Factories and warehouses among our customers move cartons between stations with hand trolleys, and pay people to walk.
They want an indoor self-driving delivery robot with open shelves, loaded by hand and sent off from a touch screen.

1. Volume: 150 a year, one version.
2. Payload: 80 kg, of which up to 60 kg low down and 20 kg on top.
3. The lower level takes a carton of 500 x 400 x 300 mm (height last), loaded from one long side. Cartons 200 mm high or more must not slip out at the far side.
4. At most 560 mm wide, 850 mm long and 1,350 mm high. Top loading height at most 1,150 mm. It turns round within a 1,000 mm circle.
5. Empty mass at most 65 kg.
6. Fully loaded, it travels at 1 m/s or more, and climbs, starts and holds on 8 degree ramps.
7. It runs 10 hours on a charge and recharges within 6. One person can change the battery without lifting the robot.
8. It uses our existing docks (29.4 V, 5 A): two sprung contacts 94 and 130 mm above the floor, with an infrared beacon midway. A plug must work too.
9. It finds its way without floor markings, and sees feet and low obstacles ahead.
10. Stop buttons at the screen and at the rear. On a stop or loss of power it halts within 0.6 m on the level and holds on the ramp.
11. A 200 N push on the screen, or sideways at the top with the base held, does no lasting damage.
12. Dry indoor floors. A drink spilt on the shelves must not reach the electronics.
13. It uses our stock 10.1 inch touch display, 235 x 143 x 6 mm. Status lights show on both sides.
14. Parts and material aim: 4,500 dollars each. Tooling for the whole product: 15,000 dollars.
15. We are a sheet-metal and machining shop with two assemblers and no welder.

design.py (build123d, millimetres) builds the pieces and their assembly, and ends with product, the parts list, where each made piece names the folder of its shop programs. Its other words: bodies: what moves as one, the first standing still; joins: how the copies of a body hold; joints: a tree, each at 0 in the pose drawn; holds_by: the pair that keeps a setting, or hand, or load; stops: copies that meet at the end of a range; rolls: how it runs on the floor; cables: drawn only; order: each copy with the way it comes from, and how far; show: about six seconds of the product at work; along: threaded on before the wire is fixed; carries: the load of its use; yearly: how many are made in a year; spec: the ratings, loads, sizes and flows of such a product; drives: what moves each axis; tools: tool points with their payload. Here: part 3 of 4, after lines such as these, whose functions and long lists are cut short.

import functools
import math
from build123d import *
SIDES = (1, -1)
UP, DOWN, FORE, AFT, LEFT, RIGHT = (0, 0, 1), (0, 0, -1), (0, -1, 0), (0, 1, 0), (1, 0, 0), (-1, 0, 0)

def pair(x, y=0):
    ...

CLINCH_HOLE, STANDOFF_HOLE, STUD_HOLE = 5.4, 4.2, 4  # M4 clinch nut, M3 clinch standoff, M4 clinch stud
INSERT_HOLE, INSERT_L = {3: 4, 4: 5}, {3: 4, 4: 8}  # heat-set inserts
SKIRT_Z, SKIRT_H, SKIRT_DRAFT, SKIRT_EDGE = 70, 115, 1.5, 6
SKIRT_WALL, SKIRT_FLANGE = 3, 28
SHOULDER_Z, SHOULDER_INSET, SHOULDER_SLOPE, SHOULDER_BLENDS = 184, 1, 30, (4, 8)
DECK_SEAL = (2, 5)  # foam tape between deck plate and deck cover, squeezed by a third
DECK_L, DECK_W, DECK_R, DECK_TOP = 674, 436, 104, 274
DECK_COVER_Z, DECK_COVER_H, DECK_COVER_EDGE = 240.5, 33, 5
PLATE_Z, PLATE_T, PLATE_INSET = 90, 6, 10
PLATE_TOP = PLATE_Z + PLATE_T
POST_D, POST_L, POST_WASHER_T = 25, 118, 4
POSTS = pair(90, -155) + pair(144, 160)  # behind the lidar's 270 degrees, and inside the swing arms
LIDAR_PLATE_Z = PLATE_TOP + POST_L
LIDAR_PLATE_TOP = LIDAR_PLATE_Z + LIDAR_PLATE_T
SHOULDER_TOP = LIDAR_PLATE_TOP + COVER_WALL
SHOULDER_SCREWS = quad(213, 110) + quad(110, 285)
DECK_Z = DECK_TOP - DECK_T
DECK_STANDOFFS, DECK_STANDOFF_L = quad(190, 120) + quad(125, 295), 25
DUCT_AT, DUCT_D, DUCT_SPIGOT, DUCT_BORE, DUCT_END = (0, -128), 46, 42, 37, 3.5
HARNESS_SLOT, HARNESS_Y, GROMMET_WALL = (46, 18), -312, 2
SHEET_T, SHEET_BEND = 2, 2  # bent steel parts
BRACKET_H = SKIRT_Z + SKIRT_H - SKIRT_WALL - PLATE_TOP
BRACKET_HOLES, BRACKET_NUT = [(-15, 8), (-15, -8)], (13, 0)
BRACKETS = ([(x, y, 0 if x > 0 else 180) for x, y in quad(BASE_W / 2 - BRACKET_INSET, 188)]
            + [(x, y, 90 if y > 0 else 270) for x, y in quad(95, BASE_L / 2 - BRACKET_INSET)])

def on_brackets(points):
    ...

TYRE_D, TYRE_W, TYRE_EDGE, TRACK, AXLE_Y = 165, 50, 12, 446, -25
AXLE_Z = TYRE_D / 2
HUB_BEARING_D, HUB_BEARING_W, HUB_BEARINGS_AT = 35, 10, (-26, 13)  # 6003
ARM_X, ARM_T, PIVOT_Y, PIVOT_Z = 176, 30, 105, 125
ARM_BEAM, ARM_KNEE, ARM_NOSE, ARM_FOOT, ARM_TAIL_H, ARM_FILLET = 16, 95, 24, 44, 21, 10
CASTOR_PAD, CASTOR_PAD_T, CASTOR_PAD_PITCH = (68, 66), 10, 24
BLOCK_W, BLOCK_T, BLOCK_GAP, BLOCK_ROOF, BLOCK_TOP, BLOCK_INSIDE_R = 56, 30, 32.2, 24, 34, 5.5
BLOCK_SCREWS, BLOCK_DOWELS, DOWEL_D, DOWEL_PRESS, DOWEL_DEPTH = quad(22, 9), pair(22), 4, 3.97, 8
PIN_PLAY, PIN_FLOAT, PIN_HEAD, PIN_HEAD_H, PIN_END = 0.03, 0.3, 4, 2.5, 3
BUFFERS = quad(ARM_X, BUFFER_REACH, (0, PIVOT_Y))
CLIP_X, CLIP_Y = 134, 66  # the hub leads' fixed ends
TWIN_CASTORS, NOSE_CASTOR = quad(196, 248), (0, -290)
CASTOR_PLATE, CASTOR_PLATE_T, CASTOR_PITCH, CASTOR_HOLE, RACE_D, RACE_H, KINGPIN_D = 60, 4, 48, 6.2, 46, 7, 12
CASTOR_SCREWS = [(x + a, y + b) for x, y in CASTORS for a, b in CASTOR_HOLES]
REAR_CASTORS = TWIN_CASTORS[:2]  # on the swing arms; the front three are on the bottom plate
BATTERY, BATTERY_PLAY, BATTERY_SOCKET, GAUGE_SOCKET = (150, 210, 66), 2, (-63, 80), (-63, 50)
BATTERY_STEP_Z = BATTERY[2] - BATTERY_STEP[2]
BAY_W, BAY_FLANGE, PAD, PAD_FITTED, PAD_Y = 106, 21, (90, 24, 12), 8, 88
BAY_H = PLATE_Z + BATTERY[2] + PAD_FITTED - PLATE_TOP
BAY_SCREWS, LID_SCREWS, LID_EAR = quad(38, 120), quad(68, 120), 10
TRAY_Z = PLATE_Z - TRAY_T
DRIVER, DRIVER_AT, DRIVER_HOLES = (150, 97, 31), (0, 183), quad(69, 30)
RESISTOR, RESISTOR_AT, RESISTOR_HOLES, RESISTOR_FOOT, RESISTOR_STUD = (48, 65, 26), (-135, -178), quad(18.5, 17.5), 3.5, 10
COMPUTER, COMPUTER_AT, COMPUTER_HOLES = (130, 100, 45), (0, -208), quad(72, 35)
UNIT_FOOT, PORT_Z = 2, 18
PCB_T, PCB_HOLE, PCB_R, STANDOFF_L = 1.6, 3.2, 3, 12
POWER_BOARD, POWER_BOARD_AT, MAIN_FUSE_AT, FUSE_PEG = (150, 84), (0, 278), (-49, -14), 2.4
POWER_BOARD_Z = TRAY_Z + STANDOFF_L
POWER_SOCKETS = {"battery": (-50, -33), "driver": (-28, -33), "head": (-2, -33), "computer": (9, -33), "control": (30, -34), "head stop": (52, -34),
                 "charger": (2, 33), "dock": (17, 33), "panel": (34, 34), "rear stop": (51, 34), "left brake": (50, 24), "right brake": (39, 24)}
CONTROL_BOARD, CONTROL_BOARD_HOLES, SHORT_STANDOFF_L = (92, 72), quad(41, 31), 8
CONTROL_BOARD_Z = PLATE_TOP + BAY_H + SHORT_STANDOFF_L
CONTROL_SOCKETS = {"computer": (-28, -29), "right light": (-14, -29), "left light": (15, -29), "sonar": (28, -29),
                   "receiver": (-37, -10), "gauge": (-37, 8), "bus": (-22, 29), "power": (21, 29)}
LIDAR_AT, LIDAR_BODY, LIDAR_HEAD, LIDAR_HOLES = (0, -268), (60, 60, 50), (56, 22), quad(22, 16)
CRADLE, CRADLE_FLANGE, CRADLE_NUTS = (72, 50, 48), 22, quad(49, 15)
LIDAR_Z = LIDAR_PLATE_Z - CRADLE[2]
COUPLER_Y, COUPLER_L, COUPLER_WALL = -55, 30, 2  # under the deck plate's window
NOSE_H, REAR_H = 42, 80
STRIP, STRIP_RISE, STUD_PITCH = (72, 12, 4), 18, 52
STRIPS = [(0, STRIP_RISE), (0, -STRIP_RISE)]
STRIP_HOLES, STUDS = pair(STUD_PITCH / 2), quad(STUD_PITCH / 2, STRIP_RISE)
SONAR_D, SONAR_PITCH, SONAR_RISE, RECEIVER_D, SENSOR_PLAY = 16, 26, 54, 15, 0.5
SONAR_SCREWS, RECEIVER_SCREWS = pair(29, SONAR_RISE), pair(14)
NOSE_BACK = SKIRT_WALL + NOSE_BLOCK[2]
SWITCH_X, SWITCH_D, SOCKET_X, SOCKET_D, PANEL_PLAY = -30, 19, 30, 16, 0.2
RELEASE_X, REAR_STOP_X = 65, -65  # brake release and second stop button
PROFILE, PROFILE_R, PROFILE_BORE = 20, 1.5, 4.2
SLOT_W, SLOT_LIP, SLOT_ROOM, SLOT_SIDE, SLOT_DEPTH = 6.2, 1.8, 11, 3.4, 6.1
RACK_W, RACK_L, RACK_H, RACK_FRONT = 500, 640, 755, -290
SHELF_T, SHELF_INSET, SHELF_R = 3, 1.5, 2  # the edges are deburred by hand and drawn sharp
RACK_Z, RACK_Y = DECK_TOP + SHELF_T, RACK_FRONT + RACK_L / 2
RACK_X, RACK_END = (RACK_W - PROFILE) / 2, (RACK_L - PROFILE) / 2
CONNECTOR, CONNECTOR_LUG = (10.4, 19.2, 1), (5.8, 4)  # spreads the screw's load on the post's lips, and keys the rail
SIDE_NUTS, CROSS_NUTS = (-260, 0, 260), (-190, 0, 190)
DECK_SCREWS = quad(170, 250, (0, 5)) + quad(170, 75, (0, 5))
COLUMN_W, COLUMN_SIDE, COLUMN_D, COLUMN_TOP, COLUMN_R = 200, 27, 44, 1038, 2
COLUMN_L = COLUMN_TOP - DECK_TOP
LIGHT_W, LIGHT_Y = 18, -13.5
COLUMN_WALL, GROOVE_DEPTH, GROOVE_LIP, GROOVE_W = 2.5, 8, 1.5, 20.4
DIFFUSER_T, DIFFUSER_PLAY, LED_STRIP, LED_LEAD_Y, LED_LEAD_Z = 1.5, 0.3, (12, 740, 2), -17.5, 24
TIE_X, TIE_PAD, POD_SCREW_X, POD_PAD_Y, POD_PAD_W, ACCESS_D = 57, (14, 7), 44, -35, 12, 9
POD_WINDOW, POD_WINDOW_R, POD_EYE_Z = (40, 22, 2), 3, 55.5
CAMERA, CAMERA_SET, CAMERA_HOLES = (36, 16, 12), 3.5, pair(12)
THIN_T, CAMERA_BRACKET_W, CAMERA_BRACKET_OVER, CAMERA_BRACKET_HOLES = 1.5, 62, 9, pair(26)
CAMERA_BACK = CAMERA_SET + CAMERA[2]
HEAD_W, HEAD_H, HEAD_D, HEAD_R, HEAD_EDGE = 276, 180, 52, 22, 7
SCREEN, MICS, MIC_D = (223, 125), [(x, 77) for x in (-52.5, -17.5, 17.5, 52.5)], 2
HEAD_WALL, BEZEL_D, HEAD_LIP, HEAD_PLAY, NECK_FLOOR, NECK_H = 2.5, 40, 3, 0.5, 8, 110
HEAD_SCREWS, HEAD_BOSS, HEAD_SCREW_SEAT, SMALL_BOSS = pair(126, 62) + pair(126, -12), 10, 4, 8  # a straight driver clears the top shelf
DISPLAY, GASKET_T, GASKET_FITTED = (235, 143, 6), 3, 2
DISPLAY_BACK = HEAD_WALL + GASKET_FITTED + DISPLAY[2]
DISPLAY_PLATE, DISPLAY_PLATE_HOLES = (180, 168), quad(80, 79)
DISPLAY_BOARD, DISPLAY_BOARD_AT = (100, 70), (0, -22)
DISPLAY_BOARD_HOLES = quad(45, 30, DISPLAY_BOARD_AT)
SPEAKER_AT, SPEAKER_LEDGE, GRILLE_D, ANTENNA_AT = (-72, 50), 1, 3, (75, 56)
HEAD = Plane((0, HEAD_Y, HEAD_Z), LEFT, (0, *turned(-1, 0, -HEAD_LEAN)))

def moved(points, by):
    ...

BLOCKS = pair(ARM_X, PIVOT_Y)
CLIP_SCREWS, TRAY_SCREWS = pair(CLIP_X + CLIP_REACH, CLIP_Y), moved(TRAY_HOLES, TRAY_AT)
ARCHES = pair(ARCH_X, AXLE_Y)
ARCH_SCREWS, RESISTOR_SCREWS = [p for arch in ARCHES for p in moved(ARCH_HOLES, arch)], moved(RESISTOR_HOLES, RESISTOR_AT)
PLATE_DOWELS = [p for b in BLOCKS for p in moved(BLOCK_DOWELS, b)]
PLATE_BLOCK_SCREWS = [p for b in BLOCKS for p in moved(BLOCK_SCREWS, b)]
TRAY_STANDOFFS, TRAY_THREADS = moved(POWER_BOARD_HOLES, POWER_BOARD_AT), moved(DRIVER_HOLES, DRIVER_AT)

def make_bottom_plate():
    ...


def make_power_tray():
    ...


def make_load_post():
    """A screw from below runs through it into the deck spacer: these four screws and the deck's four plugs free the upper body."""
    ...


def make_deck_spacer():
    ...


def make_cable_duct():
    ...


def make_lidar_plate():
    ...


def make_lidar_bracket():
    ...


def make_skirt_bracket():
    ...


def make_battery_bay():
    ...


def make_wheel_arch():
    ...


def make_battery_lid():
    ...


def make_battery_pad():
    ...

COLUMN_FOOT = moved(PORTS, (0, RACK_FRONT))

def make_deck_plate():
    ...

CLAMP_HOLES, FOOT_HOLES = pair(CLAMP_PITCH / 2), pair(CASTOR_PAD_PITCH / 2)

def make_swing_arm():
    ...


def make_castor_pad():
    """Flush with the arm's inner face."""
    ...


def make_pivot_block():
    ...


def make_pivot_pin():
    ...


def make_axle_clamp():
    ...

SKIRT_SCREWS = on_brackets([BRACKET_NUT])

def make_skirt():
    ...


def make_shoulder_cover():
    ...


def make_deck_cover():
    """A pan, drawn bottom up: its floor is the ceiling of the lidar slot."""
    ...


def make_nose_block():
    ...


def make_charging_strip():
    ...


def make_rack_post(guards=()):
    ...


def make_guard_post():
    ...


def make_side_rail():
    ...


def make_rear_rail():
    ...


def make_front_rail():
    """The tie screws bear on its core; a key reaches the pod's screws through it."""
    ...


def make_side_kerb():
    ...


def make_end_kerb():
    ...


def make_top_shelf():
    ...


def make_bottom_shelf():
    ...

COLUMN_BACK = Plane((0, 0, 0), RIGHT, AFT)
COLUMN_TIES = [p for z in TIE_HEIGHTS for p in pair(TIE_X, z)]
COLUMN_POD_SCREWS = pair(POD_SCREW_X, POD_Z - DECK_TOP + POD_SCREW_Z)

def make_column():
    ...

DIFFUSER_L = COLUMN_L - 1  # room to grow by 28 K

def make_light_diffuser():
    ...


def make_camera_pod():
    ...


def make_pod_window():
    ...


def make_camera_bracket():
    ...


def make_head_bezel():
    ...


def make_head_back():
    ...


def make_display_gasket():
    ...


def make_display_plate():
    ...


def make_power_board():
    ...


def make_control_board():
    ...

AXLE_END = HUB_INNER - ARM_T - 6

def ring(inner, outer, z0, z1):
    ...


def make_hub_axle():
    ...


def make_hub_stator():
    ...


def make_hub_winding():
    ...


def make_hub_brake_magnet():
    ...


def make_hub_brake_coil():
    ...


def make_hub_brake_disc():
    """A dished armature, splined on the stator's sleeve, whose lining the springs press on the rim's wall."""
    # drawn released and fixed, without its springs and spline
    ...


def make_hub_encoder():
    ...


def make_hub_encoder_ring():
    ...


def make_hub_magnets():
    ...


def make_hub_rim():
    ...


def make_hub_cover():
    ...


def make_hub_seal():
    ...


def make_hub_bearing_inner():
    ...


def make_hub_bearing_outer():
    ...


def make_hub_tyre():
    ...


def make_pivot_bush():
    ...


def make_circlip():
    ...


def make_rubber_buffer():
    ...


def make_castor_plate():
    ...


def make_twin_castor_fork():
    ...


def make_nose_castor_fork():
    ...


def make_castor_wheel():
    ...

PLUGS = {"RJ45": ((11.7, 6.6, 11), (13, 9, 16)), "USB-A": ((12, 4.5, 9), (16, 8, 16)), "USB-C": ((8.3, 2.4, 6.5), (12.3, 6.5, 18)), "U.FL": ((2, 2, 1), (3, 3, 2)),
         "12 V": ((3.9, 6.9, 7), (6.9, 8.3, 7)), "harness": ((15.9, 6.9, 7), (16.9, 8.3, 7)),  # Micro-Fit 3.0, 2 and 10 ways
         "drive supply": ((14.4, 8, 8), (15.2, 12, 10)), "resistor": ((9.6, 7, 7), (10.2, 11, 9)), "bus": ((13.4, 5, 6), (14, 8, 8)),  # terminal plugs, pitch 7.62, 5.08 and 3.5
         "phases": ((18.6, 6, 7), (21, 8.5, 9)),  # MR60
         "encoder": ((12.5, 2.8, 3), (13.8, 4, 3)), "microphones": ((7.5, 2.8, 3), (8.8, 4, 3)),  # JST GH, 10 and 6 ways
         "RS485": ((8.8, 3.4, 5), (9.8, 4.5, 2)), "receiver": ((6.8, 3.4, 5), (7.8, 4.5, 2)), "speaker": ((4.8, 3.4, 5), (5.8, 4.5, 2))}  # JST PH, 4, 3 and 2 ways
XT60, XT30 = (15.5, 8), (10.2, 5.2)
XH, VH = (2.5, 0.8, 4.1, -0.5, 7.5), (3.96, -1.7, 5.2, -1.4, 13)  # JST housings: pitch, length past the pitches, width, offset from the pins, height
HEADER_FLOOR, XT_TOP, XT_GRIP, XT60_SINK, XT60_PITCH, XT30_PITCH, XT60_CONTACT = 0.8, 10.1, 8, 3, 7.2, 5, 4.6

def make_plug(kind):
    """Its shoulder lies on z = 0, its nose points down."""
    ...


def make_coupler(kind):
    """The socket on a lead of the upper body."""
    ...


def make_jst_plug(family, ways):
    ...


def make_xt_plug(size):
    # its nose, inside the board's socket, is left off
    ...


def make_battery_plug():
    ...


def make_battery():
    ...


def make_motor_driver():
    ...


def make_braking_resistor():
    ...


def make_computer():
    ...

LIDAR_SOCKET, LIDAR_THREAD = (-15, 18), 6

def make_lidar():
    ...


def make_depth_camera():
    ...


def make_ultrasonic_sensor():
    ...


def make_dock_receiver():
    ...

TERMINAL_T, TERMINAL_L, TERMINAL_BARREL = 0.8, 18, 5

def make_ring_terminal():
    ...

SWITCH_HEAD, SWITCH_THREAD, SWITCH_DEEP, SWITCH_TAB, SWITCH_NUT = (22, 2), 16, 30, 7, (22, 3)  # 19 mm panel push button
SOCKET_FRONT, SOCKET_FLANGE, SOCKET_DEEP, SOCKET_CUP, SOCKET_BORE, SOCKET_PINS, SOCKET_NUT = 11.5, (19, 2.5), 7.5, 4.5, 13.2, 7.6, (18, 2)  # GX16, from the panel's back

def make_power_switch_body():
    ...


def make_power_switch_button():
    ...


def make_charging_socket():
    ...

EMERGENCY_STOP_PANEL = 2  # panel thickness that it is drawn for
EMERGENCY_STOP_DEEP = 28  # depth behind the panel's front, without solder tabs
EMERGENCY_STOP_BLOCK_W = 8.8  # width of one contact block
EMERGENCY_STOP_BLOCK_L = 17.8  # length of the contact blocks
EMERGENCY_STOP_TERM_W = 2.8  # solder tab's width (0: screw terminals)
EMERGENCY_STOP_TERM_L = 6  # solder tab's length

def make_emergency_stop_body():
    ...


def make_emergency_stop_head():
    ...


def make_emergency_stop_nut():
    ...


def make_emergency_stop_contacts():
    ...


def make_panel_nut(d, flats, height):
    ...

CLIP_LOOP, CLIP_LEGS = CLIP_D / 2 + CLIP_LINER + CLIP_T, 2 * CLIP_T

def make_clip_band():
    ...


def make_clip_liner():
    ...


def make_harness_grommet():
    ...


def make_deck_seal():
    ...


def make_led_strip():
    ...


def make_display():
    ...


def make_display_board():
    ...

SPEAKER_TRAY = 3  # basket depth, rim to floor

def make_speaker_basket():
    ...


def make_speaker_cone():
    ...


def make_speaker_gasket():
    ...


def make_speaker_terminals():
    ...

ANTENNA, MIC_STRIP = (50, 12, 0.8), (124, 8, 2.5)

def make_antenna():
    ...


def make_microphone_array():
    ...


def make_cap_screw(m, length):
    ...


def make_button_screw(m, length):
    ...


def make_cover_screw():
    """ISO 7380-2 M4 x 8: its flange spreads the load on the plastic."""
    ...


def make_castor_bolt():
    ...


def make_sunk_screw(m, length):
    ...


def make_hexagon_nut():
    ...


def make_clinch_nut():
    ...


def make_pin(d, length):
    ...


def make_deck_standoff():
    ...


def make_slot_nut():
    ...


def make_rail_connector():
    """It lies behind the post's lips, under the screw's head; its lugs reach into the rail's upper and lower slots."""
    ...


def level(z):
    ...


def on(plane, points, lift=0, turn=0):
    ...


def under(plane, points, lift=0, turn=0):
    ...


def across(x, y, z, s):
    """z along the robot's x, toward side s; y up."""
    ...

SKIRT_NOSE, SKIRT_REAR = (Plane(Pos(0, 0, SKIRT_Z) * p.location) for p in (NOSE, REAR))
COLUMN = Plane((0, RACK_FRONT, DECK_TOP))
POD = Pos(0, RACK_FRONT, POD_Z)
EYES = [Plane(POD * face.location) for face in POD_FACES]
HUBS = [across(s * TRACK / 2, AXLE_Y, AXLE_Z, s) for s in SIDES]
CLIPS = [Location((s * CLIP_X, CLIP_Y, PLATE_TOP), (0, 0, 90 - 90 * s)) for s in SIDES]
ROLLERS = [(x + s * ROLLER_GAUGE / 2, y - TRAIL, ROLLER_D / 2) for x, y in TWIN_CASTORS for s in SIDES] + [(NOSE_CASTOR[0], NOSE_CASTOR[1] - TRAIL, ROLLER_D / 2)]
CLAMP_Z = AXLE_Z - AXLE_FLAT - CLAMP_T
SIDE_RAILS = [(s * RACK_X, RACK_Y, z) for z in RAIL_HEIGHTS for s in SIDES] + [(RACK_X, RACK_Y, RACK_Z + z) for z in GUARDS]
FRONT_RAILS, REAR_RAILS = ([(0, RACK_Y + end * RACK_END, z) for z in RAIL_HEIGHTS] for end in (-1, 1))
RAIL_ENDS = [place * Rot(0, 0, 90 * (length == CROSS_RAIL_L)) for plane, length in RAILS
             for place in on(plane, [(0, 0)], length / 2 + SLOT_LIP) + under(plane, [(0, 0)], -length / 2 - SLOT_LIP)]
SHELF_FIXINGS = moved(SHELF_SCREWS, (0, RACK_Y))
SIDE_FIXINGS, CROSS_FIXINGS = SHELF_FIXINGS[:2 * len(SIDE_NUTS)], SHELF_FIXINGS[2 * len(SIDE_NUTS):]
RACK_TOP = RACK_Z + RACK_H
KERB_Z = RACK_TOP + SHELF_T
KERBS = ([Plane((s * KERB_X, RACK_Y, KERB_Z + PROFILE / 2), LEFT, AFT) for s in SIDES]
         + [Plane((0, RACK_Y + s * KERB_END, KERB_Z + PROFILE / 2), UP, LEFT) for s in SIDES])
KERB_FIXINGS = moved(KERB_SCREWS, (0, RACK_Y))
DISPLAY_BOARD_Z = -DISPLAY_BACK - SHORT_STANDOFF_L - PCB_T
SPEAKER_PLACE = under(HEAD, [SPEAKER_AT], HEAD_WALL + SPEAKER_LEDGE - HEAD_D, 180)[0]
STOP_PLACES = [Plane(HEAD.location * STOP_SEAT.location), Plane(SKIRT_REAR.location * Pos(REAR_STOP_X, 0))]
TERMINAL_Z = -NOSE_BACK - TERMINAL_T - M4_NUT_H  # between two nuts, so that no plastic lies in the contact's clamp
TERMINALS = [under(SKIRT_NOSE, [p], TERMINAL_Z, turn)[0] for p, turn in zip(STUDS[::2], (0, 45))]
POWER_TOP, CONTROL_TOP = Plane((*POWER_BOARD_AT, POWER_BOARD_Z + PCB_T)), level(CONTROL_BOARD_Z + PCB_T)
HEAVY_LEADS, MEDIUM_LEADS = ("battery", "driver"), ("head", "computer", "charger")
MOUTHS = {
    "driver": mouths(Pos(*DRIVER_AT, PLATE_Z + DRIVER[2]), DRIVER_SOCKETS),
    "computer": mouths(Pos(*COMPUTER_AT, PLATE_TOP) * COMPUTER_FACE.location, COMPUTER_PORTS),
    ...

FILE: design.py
def plugged(kind):
    """The units and the planes that take this kind of plug."""
    return [(unit, plane) for unit, sockets in MOUTHS.items() for other, plane in sockets.values() if other == kind]


def on_power(*names, lift=HEADER_FLOOR):
    return on(POWER_TOP, [POWER_SOCKETS[name] for name in names], lift)


def on_control(*names, turn=0):
    return on(CONTROL_TOP, [CONTROL_SOCKETS[name] for name in names], HEADER_FLOOR, turn)


if __name__ == "__main__":
    load_post, deck_spacer, skirt_bracket = make_load_post(), make_deck_spacer(), make_skirt_bracket()
    swing_arm, pivot_block, pivot_pin, castor_pad, axle_clamp = make_swing_arm(), make_pivot_block(), make_pivot_pin(), make_castor_pad(), make_axle_clamp()
    axle, stator, winding, encoder, encoder_ring = make_hub_axle(), make_hub_stator(), make_hub_winding(), make_hub_encoder(), make_hub_encoder_ring()
    magnets, rim, hub_cover, seal, tyre = make_hub_magnets(), make_hub_rim(), make_hub_cover(), make_hub_seal(), make_hub_tyre()
    inner_ring, outer_ring, bush, buffer = make_hub_bearing_inner(), make_hub_bearing_outer(), make_pivot_bush(), make_rubber_buffer()
    brake_magnet, brake_coil, brake_disc, wheel_arch = make_hub_brake_magnet(), make_hub_brake_coil(), make_hub_brake_disc(), make_wheel_arch()
    stop_body, stop_head, stop_nut, stop_contacts = make_emergency_stop_body(), make_emergency_stop_head(), make_emergency_stop_nut(), make_emergency_stop_contacts()
    switch_body, switch_button, switch_nut = make_power_switch_body(), make_power_switch_button(), make_panel_nut(SWITCH_D, *SWITCH_NUT)
    castor_plate, twin_fork, castor_wheel = make_castor_plate(), make_twin_castor_fork(), make_castor_wheel()
    rack_post, guard_post, side_rail, front_rail, rear_rail = make_rack_post(), make_guard_post(), make_side_rail(), make_front_rail(), make_rear_rail()
    side_kerb, end_kerb = make_side_kerb(), make_end_kerb()
    strip, terminal, diffuser, led_strip, window, camera = make_charging_strip(), make_ring_terminal(), make_light_diffuser(), make_led_strip(), make_pod_window(), make_depth_camera()
    cap, button, sunk, washer = functools.cache(make_cap_screw), functools.cache(make_button_screw), functools.cache(make_sunk_screw), functools.cache(ring)
    circlip, pin, rail_connector = make_circlip(), functools.cache(make_pin), make_rail_connector()
    clinch_nut, nut, slot_nut, deck_standoff = make_clinch_nut(), make_hexagon_nut(), make_slot_nut(), make_deck_standoff()
    standoff, short_standoff = ring(3, STANDOFF_HOLE, 0, STANDOFF_L), ring(3, STANDOFF_HOLE, 0, SHORT_STANDOFF_L)
    small_insert, insert = (ring(m, INSERT_HOLE[m], -INSERT_L[m], 0) for m in (3, 4))
    plug, jst_plug, xt_plug, coupler = functools.cache(make_plug), functools.cache(make_jst_plug), functools.cache(make_xt_plug), functools.cache(make_coupler)
    castor_bolt, cover_screw, pad, clip_band, clip_liner = make_castor_bolt(), make_cover_screw(), make_battery_pad(), make_clip_band(), make_clip_liner()
    pod_screws = Plane(COLUMN.location * COLUMN_BACK.location)

    assembly = Compound(children=[
        Pos(0, 0, PLATE_Z) * make_bottom_plate(),  # Bottom plate-1
        *[p * load_post for p in on(level(PLATE_TOP), POSTS)],  # Load post
        *[p * washer(8.4, 23, 0, POST_WASHER_T) for p in under(level(PLATE_Z), POSTS)],  # Post washer
        *[p * cap(8, 150) for p in under(level(PLATE_Z - POST_WASHER_T), POSTS)],  # Post screw
        *[Location((x, y, PLATE_TOP), (0, 0, angle)) * skirt_bracket for x, y, angle in BRACKETS],  # Skirt bracket
        *[p * clinch_nut for p in under(level(PLATE_TOP + BRACKET_H - SHEET_T), SKIRT_SCREWS)],  # Bracket nut
        *[p * button(4, 6) for p in on(level(PLATE_TOP + SHEET_T), on_brackets(BRACKET_HOLES))],  # Bracket screw
        *[p * buffer for p in on(level(PLATE_TOP), BUFFERS)],  # Rubber buffer

        *[Pos(*p) * castor_plate for p in TWIN_CASTORS],  # Twin castor plate
        *[Pos(*p) * twin_fork for p in TWIN_CASTORS],  # Twin castor fork
        *[across(*p, 1) * castor_wheel for p in ROLLERS[:-1]],  # Twin castor wheel
        Pos(*NOSE_CASTOR) * castor_plate,  # Nose castor plate-1
        Pos(*NOSE_CASTOR) * make_nose_castor_fork(),  # Nose castor fork-1
        across(*ROLLERS[-1], 1) * castor_wheel,  # Nose castor wheel-1
        *[p * castor_bolt for p in under(level(PLATE_Z - CASTOR_PLATE_T), CASTOR_SCREWS)],  # Castor screw

        *[Plane((x, y, PIVOT_Z), LEFT, FORE).location * pivot_block for x, y in BLOCKS],  # Pivot block
        *[p * pin(DOWEL_D, 12) for p in on(level(PLATE_TOP + DOWEL_DEPTH - 12), PLATE_DOWELS, -0.5)],  # Dowel
        *[p * cap(6, 16) for p in under(level(PLATE_Z), PLATE_BLOCK_SCREWS)],  # Block screw
        *[across(x, y, PIVOT_Z, -1) * swing_arm for x, y in BLOCKS],  # Swing arm
        *[across(x + s * ARM_T / 2, y, PIVOT_Z, s) * bush for x, y in BLOCKS for s in SIDES],  # Pivot bush
        *[across(s * (ARM_X + BLOCK_W / 2 + PIN_FLOAT / 2), PIVOT_Y, PIVOT_Z, -s) * pivot_pin for s in SIDES],  # Pivot pin
        *[across(s * (ARM_X - BLOCK_W / 2 - PIN_FLOAT / 2), PIVOT_Y, PIVOT_Z, -s) * circlip for s in SIDES],  # Pivot circlip
        *[p * axle_clamp for p in on(level(CLAMP_Z), pair(ARM_X, AXLE_Y), turn=90)],  # Axle clamp
        *[p * cap(6, 20) for s in SIDES for p in under(level(CLAMP_Z), [(s * ARM_X, AXLE_Y + x) for x, _ in CLAMP_HOLES])],  # Clamp screw
        *[Location((*p, PLATE_Z), (0, 0, 90 - 90 * s)) * castor_pad for s, p in zip(SIDES, REAR_CASTORS)],  # Castor pad
        *[p * cap(6, 30) for s in SIDES for p in on(level(PLATE_Z + CASTOR_PAD_T + ARM_TAIL_H), [(s * ARM_X, REAR_CASTORS[0][1] + x) for x, _ in FOOT_HOLES])],  # Pad screw
        *[p * wheel_arch for p in on(level(PLATE_TOP), ARCHES)],  # Wheel arch
        *[p * button(4, 6) for p in on(level(PLATE_TOP + THIN_T), ARCH_SCREWS)],  # Arch screw

        *[p * axle for p in HUBS],  # Hub axle
        *[p * stator for p in HUBS],  # Hub stator
        *[p * winding for p in HUBS],  # Hub winding
        *[p * brake_magnet for p in HUBS],  # Hub brake magnet
        *[p * brake_coil for p in HUBS],  # Hub brake coil
        *[p * brake_disc for p in HUBS],  # Hub brake disc
        *[p * encoder for p in HUBS],  # Hub encoder
        *[p * Pos(0, 0, z) * inner_ring for p in HUBS for z in HUB_BEARINGS_AT],  # Hub bearing inner ring
        *[p * Pos(0, 0, z) * outer_ring for p in HUBS for z in HUB_BEARINGS_AT],  # Hub bearing outer ring
        *[p * rim for p in HUBS],  # Hub rotor
        *[p * magnets for p in HUBS],  # Hub magnets
        *[p * hub_cover for p in HUBS],  # Hub cover
        *[p * encoder_ring for p in HUBS],  # Hub encoder ring
        *[p * seal for p in HUBS],  # Hub seal
        *[p * tyre for p in HUBS],  # Tyre

        Pos(0, 0, PLATE_TOP) * make_battery_bay(),  # Battery bay-1

        *[Pos(0, s * PAD_Y, PLATE_TOP + BAY_H - PAD[2]) * pad for s in SIDES],  # Battery pad
        Pos(0, 0, PLATE_Z) * make_battery(),  # Battery-1
        Pos(0, 0, PLATE_Z - SHEET_T) * make_battery_lid(),  # Battery lid-1
        *[p * button(5, 8) for p in under(level(PLATE_Z - SHEET_T), LID_SCREWS)],  # Lid screw
        *[p * button(4, 6) for p in on(level(PLATE_TOP + SHEET_T), BAY_SCREWS)],  # Bay screw
        *[p * clip_band for p in CLIPS],  # Lead clip band
        *[p * clip_liner for p in CLIPS],  # Lead clip liner
        *[p * button(5, 8) for p in on(level(PLATE_TOP + CLIP_LEGS), CLIP_SCREWS)],  # Clip screw
        Pos(0, 0, TRAY_Z) * make_power_tray(),  # Power tray-1
        *[p * button(5, 10) for p in under(level(TRAY_Z), TRAY_SCREWS)],  # Tray screw
        Pos(*DRIVER_AT, PLATE_Z) * make_motor_driver(),  # Motor driver-1
        Pos(*RESISTOR_AT, PLATE_TOP) * make_braking_resistor(),  # Braking resistor-1
        *[p * button(4, 8) for p in on(level(PLATE_TOP + RESISTOR_FOOT), RESISTOR_SCREWS)],  # Resistor screw
        Pos(*COMPUTER_AT, PLATE_TOP) * make_computer(),  # Computer-1
        *[p * button(4, 6) for p in on(level(PLATE_Z), TRAY_THREADS, UNIT_FOOT) + on(level(PLATE_TOP), moved(COMPUTER_HOLES, COMPUTER_AT), UNIT_FOOT)],  # Unit screw
        *[p * standoff for p in on(level(TRAY_Z), TRAY_STANDOFFS)],  # Power board standoff
        Pos(*POWER_BOARD_AT, POWER_BOARD_Z) * make_power_board(),  # Power board-1
        *[p * short_standoff for p in on(level(PLATE_TOP + BAY_H), CONTROL_BOARD_HOLES)],  # Control board standoff
        Pos(0, 0, CONTROL_BOARD_Z) * make_control_board(),  # Control board-1
        *[p * button(3, 6) for p in on(level(POWER_BOARD_Z), TRAY_STANDOFFS, PCB_T) + on(level(CONTROL_BOARD_Z), CONTROL_BOARD_HOLES, PCB_T)],  # Board screw

        Pos(0, 0, LIDAR_PLATE_Z) * make_lidar_plate(),  # Lidar plate-1
        *[p * clinch_nut for p in under(level(LIDAR_PLATE_Z), SHOULDER_SCREWS)],  # Shoulder nut
        Pos(*LIDAR_AT, LIDAR_PLATE_Z - SHEET_T) * make_lidar_bracket(),  # Lidar bracket-1
        *[p * clinch_nut for p in under(level(LIDAR_PLATE_Z - SHEET_T), moved(CRADLE_NUTS, LIDAR_AT))],  # Lidar bracket nut
        *[p * sunk(4, 8) for p in on(level(LIDAR_PLATE_TOP), moved(CRADLE_NUTS, LIDAR_AT))],  # Lidar bracket screw
        Pos(*LIDAR_AT, LIDAR_Z) * make_lidar(),  # Lidar-1
        *[p * button(3, 6) for p in under(level(LIDAR_Z - SHEET_T), moved(LIDAR_HOLES, LIDAR_AT))],  # Lidar screw
        *[p * deck_spacer for p in on(level(LIDAR_PLATE_TOP), POSTS)],  # Deck spacer
        Pos(*DUCT_AT, LIDAR_PLATE_TOP) * make_cable_duct(),  # Cable duct-1

        Pos(0, 0, SKIRT_Z) * make_skirt(),  # Skirt-1
        *[p * cover_screw for p in on(level(SKIRT_Z + SKIRT_H), SKIRT_SCREWS)],  # Skirt screw
        Pos(0, 0, SHOULDER_Z) * make_shoulder_cover(),  # Shoulder cover-1
        *[p * cover_screw for p in on(level(SHOULDER_TOP), SHOULDER_SCREWS)],  # Shoulder screw
        SKIRT_NOSE.location * Pos(0, 0, -NOSE_BACK) * make_nose_block(),  # Nose block-1
        *[p * strip for p in on(SKIRT_NOSE, STRIPS)],  # Charging strip
        *[p * pin(4, 25) for p in under(SKIRT_NOSE, STUDS, STRIP[2])],  # Strip stud
        *[p * terminal for p in TERMINALS],  # Ring terminal
        *[p * washer(4.3, 9, 0, TERMINAL_T) for p in under(SKIRT_NOSE, STUDS, -NOSE_BACK)],  # Strip washer
        *[p * nut for p in under(SKIRT_NOSE, STUDS, -NOSE_BACK - TERMINAL_T) + under(SKIRT_NOSE, STUDS[::2], TERMINAL_Z - TERMINAL_T)],  # Strip nut
        SKIRT_NOSE.location * Pos(0, SONAR_RISE, -NOSE_BACK) * make_ultrasonic_sensor(),  # Ultrasonic sensor-1
        SKIRT_NOSE.location * Pos(0, 0, -NOSE_BACK) * make_dock_receiver(),  # Dock receiver-1
        *[p * button(3, 8) for p in under(SKIRT_NOSE, SONAR_SCREWS + RECEIVER_SCREWS, -NOSE_BACK - PCB_T)],  # Sensor screw
        SKIRT_REAR.location * Pos(SWITCH_X, 0) * switch_body,  # Power switch body-1
        SKIRT_REAR.location * Pos(SWITCH_X, 0) * switch_button,  # Power switch button-1
        SKIRT_REAR.location * Pos(RELEASE_X, 0) * switch_body,  # Release switch body-1
        SKIRT_REAR.location * Pos(RELEASE_X, 0) * switch_button,  # Release switch button-1
        *[p * switch_nut for p in under(SKIRT_REAR, [(SWITCH_X, 0), (RELEASE_X, 0)], -SKIRT_WALL)],  # Switch nut
        SKIRT_REAR.location * Pos(SOCKET_X, 0, -SKIRT_WALL) * make_charging_socket(),  # Charging socket-1
        SKIRT_REAR.location * Pos(SOCKET_X, 0) * make_panel_nut(SOCKET_D, *SOCKET_NUT),  # Socket nut-1

        Pos(0, 0, DECK_Z) * make_deck_plate(),  # Deck plate-1
        Pos(0, HARNESS_Y, DECK_Z) * make_harness_grommet(),  # Harness grommet-1
        Pos(0, 0, DECK_COVER_Z + DECK_COVER_H - DECK_SEAL[1]) * make_deck_seal(),  # Deck seal-1
        *[p * sunk(8, 20) for p in on(level(DECK_TOP), POSTS)],  # Deck screw
        *[p * deck_standoff for p in on(level(DECK_Z), DECK_STANDOFFS)],  # Deck standoff
        Location((0, 0, DECK_COVER_Z + DECK_COVER_H), (0, 180, 0)) * make_deck_cover(),  # Deck cover-1
        *[p * cover_screw for p in under(level(DECK_COVER_Z), DECK_STANDOFFS)],  # Deck cover screw

        COLUMN.location * make_column(),  # Column-1
        *[p * cap(5, 20) for p in under(level(DECK_Z), COLUMN_FOOT)],  # Column screw
        *[COLUMN.location * Location((s * COLUMN_W / 2, LIGHT_Y, (COLUMN_L - DIFFUSER_L) / 2), (0, 0, 90 - 90 * s)) * diffuser for s in SIDES],  # Light diffuser
        *[across(s * (COLUMN_W / 2 - GROOVE_DEPTH), RACK_FRONT + LIGHT_Y, DECK_TOP + COLUMN_L / 2, s) * led_strip for s in SIDES],  # LED strip
        POD * make_camera_pod(),  # Camera pod-1
        *[eye.offset(-POD_WINDOW[2]).location * window for eye in EYES],  # Pod window
        POD * make_camera_bracket(),  # Camera bracket-1
        *[eye.offset(-CAMERA_BACK).location * camera for eye in EYES],  # Depth camera
        *[p * button(3, 6) for eye in EYES for p in under(eye, CAMERA_HOLES, -CAMERA_BACK - THIN_T)],  # Camera screw
        *[p * small_insert for p in under(EYES[0], CAMERA_BRACKET_HOLES, -CAMERA_BACK)],  # Camera bracket insert
        *[p * button(3, 6) for p in under(EYES[0], CAMERA_BRACKET_HOLES, -CAMERA_BACK - THIN_T)],  # Camera bracket screw
        *[p * insert for p in on(pod_screws, COLUMN_POD_SCREWS, POD_PAD_Y - 6.2)],  # Pod insert
        *[p * cap(4, 16) for p in on(pod_screws, COLUMN_POD_SCREWS, POD_PAD_Y)],  # Pod screw

        HEAD.location * make_head_back(),  # Head back-1
        *[p * cap(5, 20) for p in on(level(COLUMN_TOP + NECK_FLOOR), COLUMN_FOOT)],  # Neck screw
        *[p.location * stop_body for p in STOP_PLACES],  # Stop button body
        *[p.location * stop_head for p in STOP_PLACES],  # Stop button head
        *[p.offset(EMERGENCY_STOP_PANEL - wall).location * stop_nut for p, wall in zip(STOP_PLACES, (HEAD_WALL, SKIRT_WALL))],  # Stop button nut
        *[p.location * stop_contacts for p in STOP_PLACES],  # Stop button contacts
        SPEAKER_PLACE * make_speaker_basket(),  # Loudspeaker basket-1
        SPEAKER_PLACE * make_speaker_cone(),  # Loudspeaker cone-1
        SPEAKER_PLACE * make_speaker_gasket(),  # Loudspeaker gasket-1
        SPEAKER_PLACE * make_speaker_terminals(),  # Loudspeaker terminals-1
        on(HEAD, [ANTENNA_AT], HEAD_WALL - HEAD_D)[0] * make_antenna(),  # Antenna-1
        HEAD.location * make_head_bezel(),  # Head bezel-1
        on(HEAD, [(0, MICS[0][1])], -HEAD_WALL)[0] * make_microphone_array(),  # Microphone array-1
        HEAD.offset(-HEAD_WALL - GASKET_T).location * make_display_gasket(),  # Display gasket-1
        HEAD.offset(-DISPLAY_BACK).location * make_display(),  # Display-1
        HEAD.offset(-DISPLAY_BACK - THIN_T).location * make_display_plate(),  # Display plate-1
        *[p * small_insert for p in under(HEAD, DISPLAY_PLATE_HOLES, -DISPLAY_BACK)],  # Display plate insert
        *[p * button(3, 6) for p in under(HEAD, DISPLAY_PLATE_HOLES, -DISPLAY_BACK - THIN_T)],  # Display plate screw
        *[p * short_standoff for p in under(HEAD, DISPLAY_BOARD_HOLES, -DISPLAY_BACK)],  # Display board standoff
        on(HEAD, [DISPLAY_BOARD_AT], DISPLAY_BOARD_Z)[0] * make_display_board(),  # Display board-1
        *[p * button(3, 6) for p in under(HEAD, DISPLAY_BOARD_HOLES, DISPLAY_BOARD_Z)],  # Display board screw
        *[p * insert for p in under(HEAD, HEAD_SCREWS, -BEZEL_D)],  # Head insert
        *[p * cap(4, 12) for p in under(HEAD, HEAD_SCREWS, -BEZEL_D - HEAD_SCREW_SEAT)],  # Head screw

        Pos(0, RACK_Y, DECK_TOP) * make_bottom_shelf(),  # Bottom shelf-1
        Pos(0, RACK_Y, RACK_TOP) * make_top_shelf(),  # Top shelf-1
        *[Pos(-RACK_X, RACK_Y + s * RACK_END, RACK_Z) * rack_post for s in SIDES],  # Rack post
        *[Pos(RACK_X, RACK_Y + s * RACK_END, RACK_Z) * guard_post for s in SIDES],  # Guard post
        *[Plane(p, LEFT, AFT).location * side_rail for p in SIDE_RAILS],  # Side rail
        *[Plane(p, UP, LEFT).location * front_rail for p in FRONT_RAILS],  # Front rail
        *[Plane(p, UP, LEFT).location * rear_rail for p in REAR_RAILS],  # Rear rail
        *[p * rail_connector for p in RAIL_ENDS],  # Rail connector
        *[p * Pos(0, 0, CONNECTOR[2]) * button(5, 12) for p in RAIL_ENDS],  # Rail screw
        *[p * slot_nut for p in under(level(RACK_Z + SLOT_LIP), SIDE_FIXINGS, turn=90) + under(level(RACK_Z + SLOT_LIP), CROSS_FIXINGS)],  # Slot nut
        *[p * slot_nut for p in on(level(RACK_TOP - SLOT_LIP), SIDE_FIXINGS, turn=90) + on(level(RACK_TOP - SLOT_LIP), CROSS_FIXINGS)],  # Slot nut
        *[p * slot_nut for p in under(level(KERB_Z + SLOT_LIP), KERB_FIXINGS[:2 * len(SIDE_NUTS)], turn=90) + under(level(KERB_Z + SLOT_LIP), KERB_FIXINGS[2 * len(SIDE_NUTS):])],  # Slot nut
        *[plane.location * side_kerb for plane in KERBS[:2]],  # Side kerb
        *[plane.location * end_kerb for plane in KERBS[2:]],  # End kerb
        *[p * button(4, 8) for p in under(level(RACK_TOP), KERB_FIXINGS)],  # Kerb screw
        *[p * sunk(4, 8) for p in under(level(DECK_TOP), SHELF_FIXINGS) + on(level(RACK_TOP + SHELF_T), SHELF_FIXINGS)],  # Shelf screw
        *[p * sunk(4, 10) for p in on(level(RACK_Z), DECK_SCREWS)],  # Rack screw
        *[p * cap(5, 20) for p in on(pod_screws, COLUMN_TIES, PROFILE - SLOT_DEPTH)],  # Tie screw

        Pos(*BATTERY_SOCKET, PLATE_Z + BATTERY_STEP_Z) * make_battery_plug(),  # Battery plug-1
        *[p * xt_plug(XT60) for p in on_power(*HEAVY_LEADS, lift=XT_TOP)],  # Drive supply plug
        *[p * xt_plug(XT30) for p in on_power("dock", lift=XT_TOP)],  # Dock plug
        *[p * jst_plug(VH, 2) for p in on_power("head", "computer")],  # Supply plug
        *[p * jst_plug(VH, 3) for p in on_power("charger")],  # Charger plug
        *[p * jst_plug(XH, 10) for p in on_power("control") + on_control("power")],  # Link plug
        *[p * jst_plug(XH, 7) for p in on_control("bus")],  # CAN plug
        *[p * jst_plug(XH, 6) for p in on_power("panel")],  # Panel plug
        *[p * jst_plug(XH, 5) for p in on_control("computer")],  # Serial plug
        *[p * jst_plug(XH, 4) for p in on_power("head stop", "rear stop")],  # Stop plug
        *[p * jst_plug(XH, 4) for p in on_control("sonar") + on_control("gauge", turn=90)],  # Bus plug
        *[p * jst_plug(XH, 3) for p in on_control("receiver", turn=90)],  # Signal plug
        *[p * jst_plug(XH, 2) for p in on_control("left light", "right light")],  # Light plug
        *[p * jst_plug(XH, 2) for p in on_power("left brake", "right brake")],  # Brake plug
        *[p.location * plug("drive supply") for _, p in plugged("drive supply")],  # Driver plug
        *[p.location * plug("phases") for _, p in plugged("phases")],  # Phase plug
        *[p.location * plug("encoder") for _, p in plugged("encoder")],  # Encoder plug
        *[p.location * plug("bus") for _, p in plugged("bus")],  # Enable plug
        *[p.location * plug("resistor") for _, p in plugged("resistor")],  # Resistor plug
        *[p.location * plug("RJ45") for _, p in plugged("RJ45")],  # Network plug
        *[p.location * plug("USB-A") for _, p in plugged("USB-A")],  # USB plug
        *[p.location * plug("USB-C") for _, p in plugged("USB-C")],  # Camera plug
        *[p.location * plug("12 V") for _, p in plugged("12 V")],  # Port plug
        *[p.location * plug("harness") for _, p in plugged("harness")],  # Harness plug
        *[p.location * plug("RS485") for _, p in plugged("RS485")],  # Sensor plug
        *[p.location * plug("receiver") for _, p in plugged("receiver")],  # Receiver plug
        *[p.location * plug("speaker") for _, p in plugged("speaker")],  # Speaker plug
        *[p.location * plug("microphones") for _, p in plugged("microphones")],  # Microphone plug
        *[p.location * plug("U.FL") for _, p in plugged("U.FL")],  # Antenna plug
        *[p.location * coupler("USB-A") for unit, p in plugged("USB-A") if unit == "deck"],  # USB socket
        MOUTHS["deck"]["network"][1].location * coupler("RJ45"),  # Network socket-1
        MOUTHS["deck"]["harness"][1].location * coupler("harness"),  # Harness socket-1
    ])


# ---------------------------------------------------------------- harness

def lead(d, finish, *corners, arm=None):
    """A cable along a polygon, bent to just over three diameters; with arm, its first bend rides on that body."""
    corners = [Vector(c) for c in corners]
    ways = [(b - a).normalized() for a, b in zip(corners, corners[1:])]
    stations = [(corners[0], ways[0])]
    for corner, a, b in zip(corners[1:], ways, ways[1:]):
        reach = max(3.2 * d * math.tan(math.radians(a.get_angle(b)) / 2), d)
        stations += [(corner - a * reach, a), (corner + b * reach, b)]
    stations.append((corners[-1], ways[-1]))
    through = [[arm if arm and k < 3 else "frame", [round(v, 2) for v in p], [round(v, 3) for v in way]] for k, (p, way) in enumerate(stations)]
    return {"d": d, "finish": finish, "through": through}


def power_socket(name, z=None, pole=0):
    plug = XT_TOP + XT_GRIP if name in (*HEAVY_LEADS, "dock") else HEADER_FLOOR + (VH if name in MEDIUM_LEADS else XH)[-1]
    return POWER_BOARD_AT[0] + POWER_SOCKETS[name][0] + pole, POWER_BOARD_AT[1] + POWER_SOCKETS[name][1], z or POWER_BOARD_Z + PCB_T + plug


def control_socket(name, z=CONTROL_BOARD_Z + PCB_T + HEADER_FLOOR + XH[-1]):
    return (*CONTROL_SOCKETS[name], z)


def at_plug(unit, name, out=0, pole=0):
    """Where the lead leaves its plug, or so far beyond."""
    kind, plane = MOUTHS[unit][name]
    return plane.from_local_coords((pole, 0, PLUGS[kind][1][2] + out))


def driver_socket(name, z=None, pole=0):
    x, y, top = at_plug("driver", name, pole=pole)
    return x, y, z or top


def computer_port(name):
    """Out of the port, and on to where the lead turns up."""
    x, y, z = at_plug("computer", name)
    return [(x, y, z), (x, DUCT_AT[1], z)]


def riser(x, turn_y, name, pole=0):
    """Up the duct, aft inside the deck, and round to its plug."""
    end = at_plug("deck", name, pole=pole)
    return [(x, DUCT_AT[1], IN_DECK), (x, turn_y, IN_DECK), (end.X, turn_y, end.Z), end]


def climber(name, x, z, pole=0):
    """From its socket forward inside the deck, and up the column to z."""
    start = MOUTHS["deck"][name][1].from_local_coords((pole, 0, -COUPLER_L))
    return [start, (start.X, -190, start.Z), (x, -270, IN_DECK), (x, HARNESS_Y, IN_DECK), (x, HARNESS_Y, z)]


def past_clip(s):
    """The hub lead's sheath ends behind its clip, and the tails for encoder and brake fan out."""
    return [(s * CLIP_X, CLIP_Y + y, PLATE_TOP + CLIP_LOOP) for y in (0, 32)]


def at_resistor(end, out=0):
    return RESISTOR_AT[0], RESISTOR_AT[1] + end * (RESISTOR[1] / 2 + RESISTOR_STUD + out), PLATE_TOP + RESISTOR[2] / 2


def at_stop(k, out=0):
    return STOP_PLACES[k].from_local_coords((EMERGENCY_STOP_BLOCK_W / 2, EMERGENCY_STOP_BLOCK_L / 2 - 0.8 * EMERGENCY_STOP_TERM_W, -EMERGENCY_STOP_DEEP - EMERGENCY_STOP_TERM_L / 2 - out))


def at_switch(x, out=0):
    return SKIRT_REAR.from_local_coords((x, -1, -SWITCH_DEEP - SWITCH_TAB / 2 - out))


def in_head(x, y, z):
    return HEAD.from_local_coords((x, y, z))


def at_terminal(k, out=0):
    return (TERMINALS[k] * Pos(TERMINAL_L + out, 0, TERMINAL_BARREL / 2)).position


OVER_BAY, OVER_DRIVER, IN_DECK, DOCK_LANE, COLUMN_LANE = 209, 195, 255, 70, -303
LIDAR_LANE = LIDAR_Z + LIDAR_SOCKET[1]
BLACK, RED, GREY, BLUE, YELLOW = "black rubber", "#c0281e plastic", "grey plastic", "#2456b0 plastic", "#e8c21a plastic"
POLES = ((-XT60_PITCH / 2, BLACK), (XT60_PITCH / 2, RED))

# Rails
#   25.2 V, 30 A fuse: battery -> power board, 4 mm2. Charged at 29.4 V, 5 A, 7.5 A fuse, from the socket or the strips, 1.5 mm2; each has its own diodes,
#     so both are dead until fed, and a flat or switched-off robot charges too.
#   25.2 V drive, 14 A on a ramp, 20 A peak: drive relay -> motor driver, 4 mm2. A resistor precharges it, and the relay can close only within 4 V of the battery.
#     Above 30.5 V the driver's chopper burns braking energy in the braking resistor, 200 W for 5 s, 1 mm2.
#   25.2 V brakes, 0.9 A: drive rail -> 1.5 A fuse -> stop buttons -> both coils, held at half voltage. The release switch feeds them while it is held, to push the robot.
#   12 V, 3 A: converter behind a 5 A fuse and the power switch -> computer (which feeds the cameras) and lidar, from one plug; display board, relay coil.
#   5 V, 1 A: converter -> control board (3.3 V regulator), LED strips, ultrasonic sensor, dock receiver.
#   Over a shift the battery gives about 27 W to the electronics, and 17 W to drives and brakes (42 W for 40% of the time): 440 of its 504 Wh in 10 hours.
# Drives and inputs
#   Each hub's phases (10 A rated, 25 A peak), Hall sensors, encoder and brake: one lead through its axle; phases and encoder -> driver, brake -> power board.
#   Driver -> control board: CAN, and its enable line.
#   Stop buttons, head and rear in series: one contact breaks the drive relay's coil, the other the brakes' supply and, behind a diode, the driver's enable.
#     The relay stays open until the control board precharges again, after a reset on the screen; the board reads the drive rail, and finds a welded contact.
#   The charger's plug bridges the socket's third pin to minus, which holds the drive relay open. The control board reads that pin and the dock strips.
#   Ultrasonic sensor and the battery's gauge (charge, current, temperature): RS485, biased to mark, with a TVS array at each socket; dock receiver: control board input.
#   Lidar and display board -> computer: Ethernet. Cameras and control board -> computer: USB.
#   Display, loudspeaker, microphones and antenna -> display board.
#   All leads to column and head part at four plugs in the deck, which are reached through its window before the rack goes on.
# A lead of several cores is drawn to one of its terminals
# The leads are tied every 150 mm, and those to battery, tray and skirt have a service loop; they are drawn taut and untied
CABLES = [
    *[lead(4.5, colour, *[(BATTERY_SOCKET[0] + pole, BATTERY_SOCKET[1], z) for z in (PLATE_Z + BATTERY_STEP_Z - XT60_SINK, OVER_DRIVER)],
           power_socket("battery", OVER_DRIVER, pole), power_socket("battery", pole=pole)) for pole, colour in POLES],
    lead(3, GREY, at_plug("battery", "gauge"), (*GAUGE_SOCKET, OVER_BAY), control_socket("gauge", OVER_BAY), control_socket("gauge")),
    *[lead(4.5, colour, power_socket("driver", pole=pole), power_socket("driver", 158, pole), driver_socket("power", 158, pole), driver_socket("power", pole=pole)) for pole, colour in POLES],
    *[cable for s, side in zip(SIDES, ("left", "right")) for cable in (
        lead(6.5, BLACK, (s * (TRACK / 2 + AXLE_END + 8), AXLE_Y, AXLE_Z), (s * CLIP_X, AXLE_Y, AXLE_Z), (s * CLIP_X, AXLE_Y - 16, 180), (s * CLIP_X, 14, 180),
             (s * CLIP_X, CLIP_Y - 32, PLATE_TOP + CLIP_LOOP), past_clip(s)[1], (s * CLIP_X, 119, 165), driver_socket(side, 165), driver_socket(side), arm=f"{side} arm"),
        lead(3, GREY, *past_clip(s), (s * 84, 118, 148), driver_socket(f"{side} encoder", 148), driver_socket(f"{side} encoder")),
        lead(2.5, BLACK, *past_clip(s), (s * 84, 135, 138), (s * 84, 260, 138), power_socket(f"{side} brake", 138), power_socket(f"{side} brake")))],
    *[lead(2.5, "white plastic", at_resistor(end), at_resistor(end, 12), (*at_resistor(end, 12)[:2], 186), (-80 + 2 * end, -60, 186), (-80 + 2 * end, DRIVER_AT[1], 186),
           driver_socket("resistor", 186, 2.5 * end), driver_socket("resistor", pole=2.5 * end)) for end in SIDES],
    lead(4, GREY, control_socket("bus"), control_socket("bus", OVER_BAY), driver_socket("bus", OVER_BAY), driver_socket("bus")),
    lead(4, GREY, control_socket("power"), control_socket("power", OVER_BAY - 4.5), power_socket("control", OVER_BAY - 4.5), power_socket("control")),
    lead(4, BLACK, power_socket("computer"), power_socket("computer", 150), (62, 200, 150), (62, 200, 190), (62, DUCT_AT[1], 190), *computer_port("power")[::-1]),
    lead(3, BLACK, power_socket("computer"), power_socket("computer", 144), (54, 200, 144), (54, 200, LIDAR_LANE), (54, -165, LIDAR_LANE), at_plug("lidar", "power", 27), at_plug("lidar", "power")),
    lead(3.5, BLACK, control_socket("computer"), control_socket("computer", OVER_BAY), (CONTROL_SOCKETS["computer"][0], DUCT_AT[1], OVER_BAY), *computer_port("control")[::-1]),
    lead(4, BLUE, *computer_port("lidar"), (*computer_port("lidar")[1][:2], LIDAR_LANE), at_plug("lidar", "data", 27), at_plug("lidar", "data")),
    lead(3, GREY, control_socket("sonar"), control_socket("sonar", OVER_BAY), (28, -215, OVER_BAY), (28, -215, 150), (0, -290, 150), at_plug("nose", "sonar", 15), at_plug("nose", "sonar")),
    lead(3, GREY, control_socket("receiver"), control_socket("receiver", OVER_BAY), (-42, -215, OVER_BAY), (-42, -215, 150), (-20, -280, 150),
         at_plug("nose", "receiver", 25), at_plug("nose", "receiver")),
    *[lead(3, colour, at_terminal(k), at_terminal(k, 14), (DOCK_LANE, -280, z), (DOCK_LANE, 280, z), power_socket("dock", z, pole), power_socket("dock", pole=pole))
      for k, (colour, z, pole) in enumerate(((RED, 176, XT30_PITCH / 2), (BLACK, 170, -XT30_PITCH / 2)))],
    lead(4, BLACK, at_switch(SWITCH_X), power_socket("panel", 126), power_socket("panel")),
    lead(2.5, BLACK, at_switch(RELEASE_X), at_switch(RELEASE_X, 22), power_socket("panel", 135, -6), power_socket("panel", pole=-6)),
    lead(3, GREY, at_stop(1), power_socket("rear stop", 126), power_socket("rear stop")),
    lead(4, BLACK, SKIRT_REAR.from_local_coords((SOCKET_X, 0, -SKIRT_WALL - SOCKET_DEEP - SOCKET_CUP)), (-SOCKET_X, power_socket("charger")[1], SKIRT_Z + REAR_H - 1),
         power_socket("charger", SKIRT_Z + REAR_H - 1), power_socket("charger")),

    # base to deck
    lead(3.5, BLACK, *computer_port("floor camera"), (-14, DUCT_AT[1], 190), *riser(-14, -25, "floor camera")),
    lead(3.5, BLACK, *computer_port("front camera"), (-9, DUCT_AT[1], 190), *riser(-9, -15, "front camera")),
    lead(4, BLUE, *computer_port("head"), (28, DUCT_AT[1], 145), (-4, DUCT_AT[1], 195), *riser(-4, -5, "network")),
    lead(4, BLACK, power_socket("head"), power_socket("head", OVER_BAY), (1, 130, OVER_BAY), (1, DUCT_AT[1], OVER_BAY), *riser(1, -13, "harness", -6)),
    lead(4, GREY, power_socket("head stop"), power_socket("head stop", OVER_BAY), (6, 130, OVER_BAY), (6, DUCT_AT[1], OVER_BAY), *riser(6, -19, "harness", -2)),
    lead(3, GREY, control_socket("right light"), control_socket("right light", OVER_BAY - 5), (11, -80, OVER_BAY - 5), (11, DUCT_AT[1], OVER_BAY), *riser(11, -25, "harness", 2)),
    lead(3, GREY, control_socket("left light"), control_socket("left light", OVER_BAY), (15, DUCT_AT[1], OVER_BAY), *riser(15, -30, "harness", 6)),

    # deck to column and head
    *[lead(3, GREY, *climber("harness", s * 15, DECK_TOP + LED_LEAD_Z, pole), (s * 60, RACK_FRONT + LED_LEAD_Y, DECK_TOP + LED_LEAD_Z),
           (s * (COLUMN_W / 2 - GROOVE_DEPTH), RACK_FRONT + LED_LEAD_Y, DECK_TOP + LED_LEAD_Z)) for s, pole in zip(SIDES, (6, 2))],
    lead(3.5, BLACK, *climber("floor camera", -10, 850), (-28, HARNESS_Y, 940), (-28, HARNESS_Y, 1005), at_plug("pod", "floor camera", 13), at_plug("pod", "floor camera")),
    lead(3.5, BLACK, *climber("front camera", -5, 900), at_plug("pod", "front camera", 26), at_plug("pod", "front camera")),
    lead(4, BLUE, *climber("network", 0, 340), (5, COLUMN_LANE, 420), (5, COLUMN_LANE, 1000), at_plug("display", "network", 15), at_plug("display", "network")),
    lead(4, BLACK, *climber("harness", 5, 340, -6), (10, COLUMN_LANE, 420), at_plug("display", "power", 28), at_plug("display", "power")),
    lead(4, GREY, *climber("harness", 10, 340, -2), (18, COLUMN_LANE - 4, 420), in_head(18, -2, -42), in_head(-50, 8, -42), at_stop(0, 18), at_stop(0)),

    # inside the head
    lead(0.5, "white plastic", in_head(-35, 13, DISPLAY_BOARD_Z + 0.8), in_head(-35, 48, DISPLAY_BOARD_Z + 0.8), in_head(-35, 48, -DISPLAY_BACK)),
    lead(2, RED, at_plug("display", "speaker"), at_plug("display", "speaker", 9), in_head(-52, 18, -32), in_head(SPEAKER_AT[0], SPEAKER_AT[1] - 12, -32),
         in_head(SPEAKER_AT[0], SPEAKER_AT[1] - 12, HEAD_WALL + SPEAKER_LEDGE + SPEAKER_TRAY + 1.2 - HEAD_D)),

    lead(1.2, BLACK, at_plug("display", "antenna"), at_plug("display", "antenna", 12), in_head(*ANTENNA_AT, -35), in_head(*ANTENNA_AT, HEAD_WALL - HEAD_D + ANTENNA[2])),
    lead(2, GREY, at_plug("display", "microphones"), at_plug("display", "microphones", 9), in_head(40, 75, -28), in_head(40, 75, -HEAD_WALL - MIC_STRIP[2])),
]


# ---------------------------------------------------------------- product

def made(name, material, finish, **more):
    return {name: {"folder": name.lower().replace(" ", "_"), "material": material, "finish": finish, **more}}


def bought(name, unit, material, finish, grams, *threads, **more):
    return {name: {"bought": unit, "material": material, "finish": finish, "grams": grams, **({"threads": list(threads)} if threads else {}), **more}}


def standard(size, *names, **more):
    return {name: {"bought": size, **more} for name in names}


def thread(d, pitch, z0, z1, at=(0, 0), male=False):
    return {"male": male, "d": d, "pitch": pitch, "from": [*at, z0], "to": [*at, z1]}


def copies(name, last, first=1):
    return [f"{name}-{k}" for k in range(first, last + 1)]


def put(names, way=None, travel=30):
    step = {"put": [names] if isinstance(names, str) else names}
    return {**step, "from": list(way), "travel": travel} if way else step


def aside(name, steps, way, travel):
    return [{"group": name, "steps": steps}, put("@" + name, way, travel)]


HUB = "6.5 inch brushless servo hub motor 24 V, 15 N m, 4096 counts, IP67, with spring-applied brake 12 N m"
CLIP, RELEASE = "cushioned cable clamp 6 x 12, for M5", "panel push button 19 mm, momentary, flush, 5 A"
TWIN, SINGLE = "twin-wheel swivel castor 63, plate 60 x 60, 80 kg", "swivel castor 63, plate 60 x 60, 60 kg"
STOP, SWITCH = "emergency stop button 16 mm, 30 mm head, twist release, 2 NC", "panel push button 19 mm, latching, flush, 5 A"
SPEAKER = "small loudspeaker 40 x 5.5, 8 ohm, 1 W"
WHITE, WHITE_PAINT, DARK_PAINT, SILVER = "#f3f1ec plastic", "#f3f1ec paint", "dark grey paint", "aluminium"
NOSE_OUT, NOSE_IN, REAR_OUT, REAR_IN = SKIRT_NOSE.z_dir, -SKIRT_NOSE.z_dir, SKIRT_REAR.z_dir, -SKIRT_REAR.z_dir
HEAD_OUT, HEAD_IN = HEAD.z_dir, -HEAD.z_dir
DRIVES = list(zip((1, 2), SIDES, ("left", "right")))
CASTOR_NAMES = ["rear left", "rear right", "front left", "front right", "nose"]
ROLLER_NAMES = [(castor, f"{castor} castor wheel {k}") for castor in CASTOR_NAMES[:-1] for k in (1, 2)] + [("nose", "nose castor wheel")]
FORK_COPIES = copies("Twin castor fork", 4) + ["Nose castor fork-1"]
ROLLER_COPIES = copies("Twin castor wheel", 8) + ["Nose castor wheel-1"]
CASTOR_BODIES = ["left arm", "right arm", "frame", "frame", "frame"]
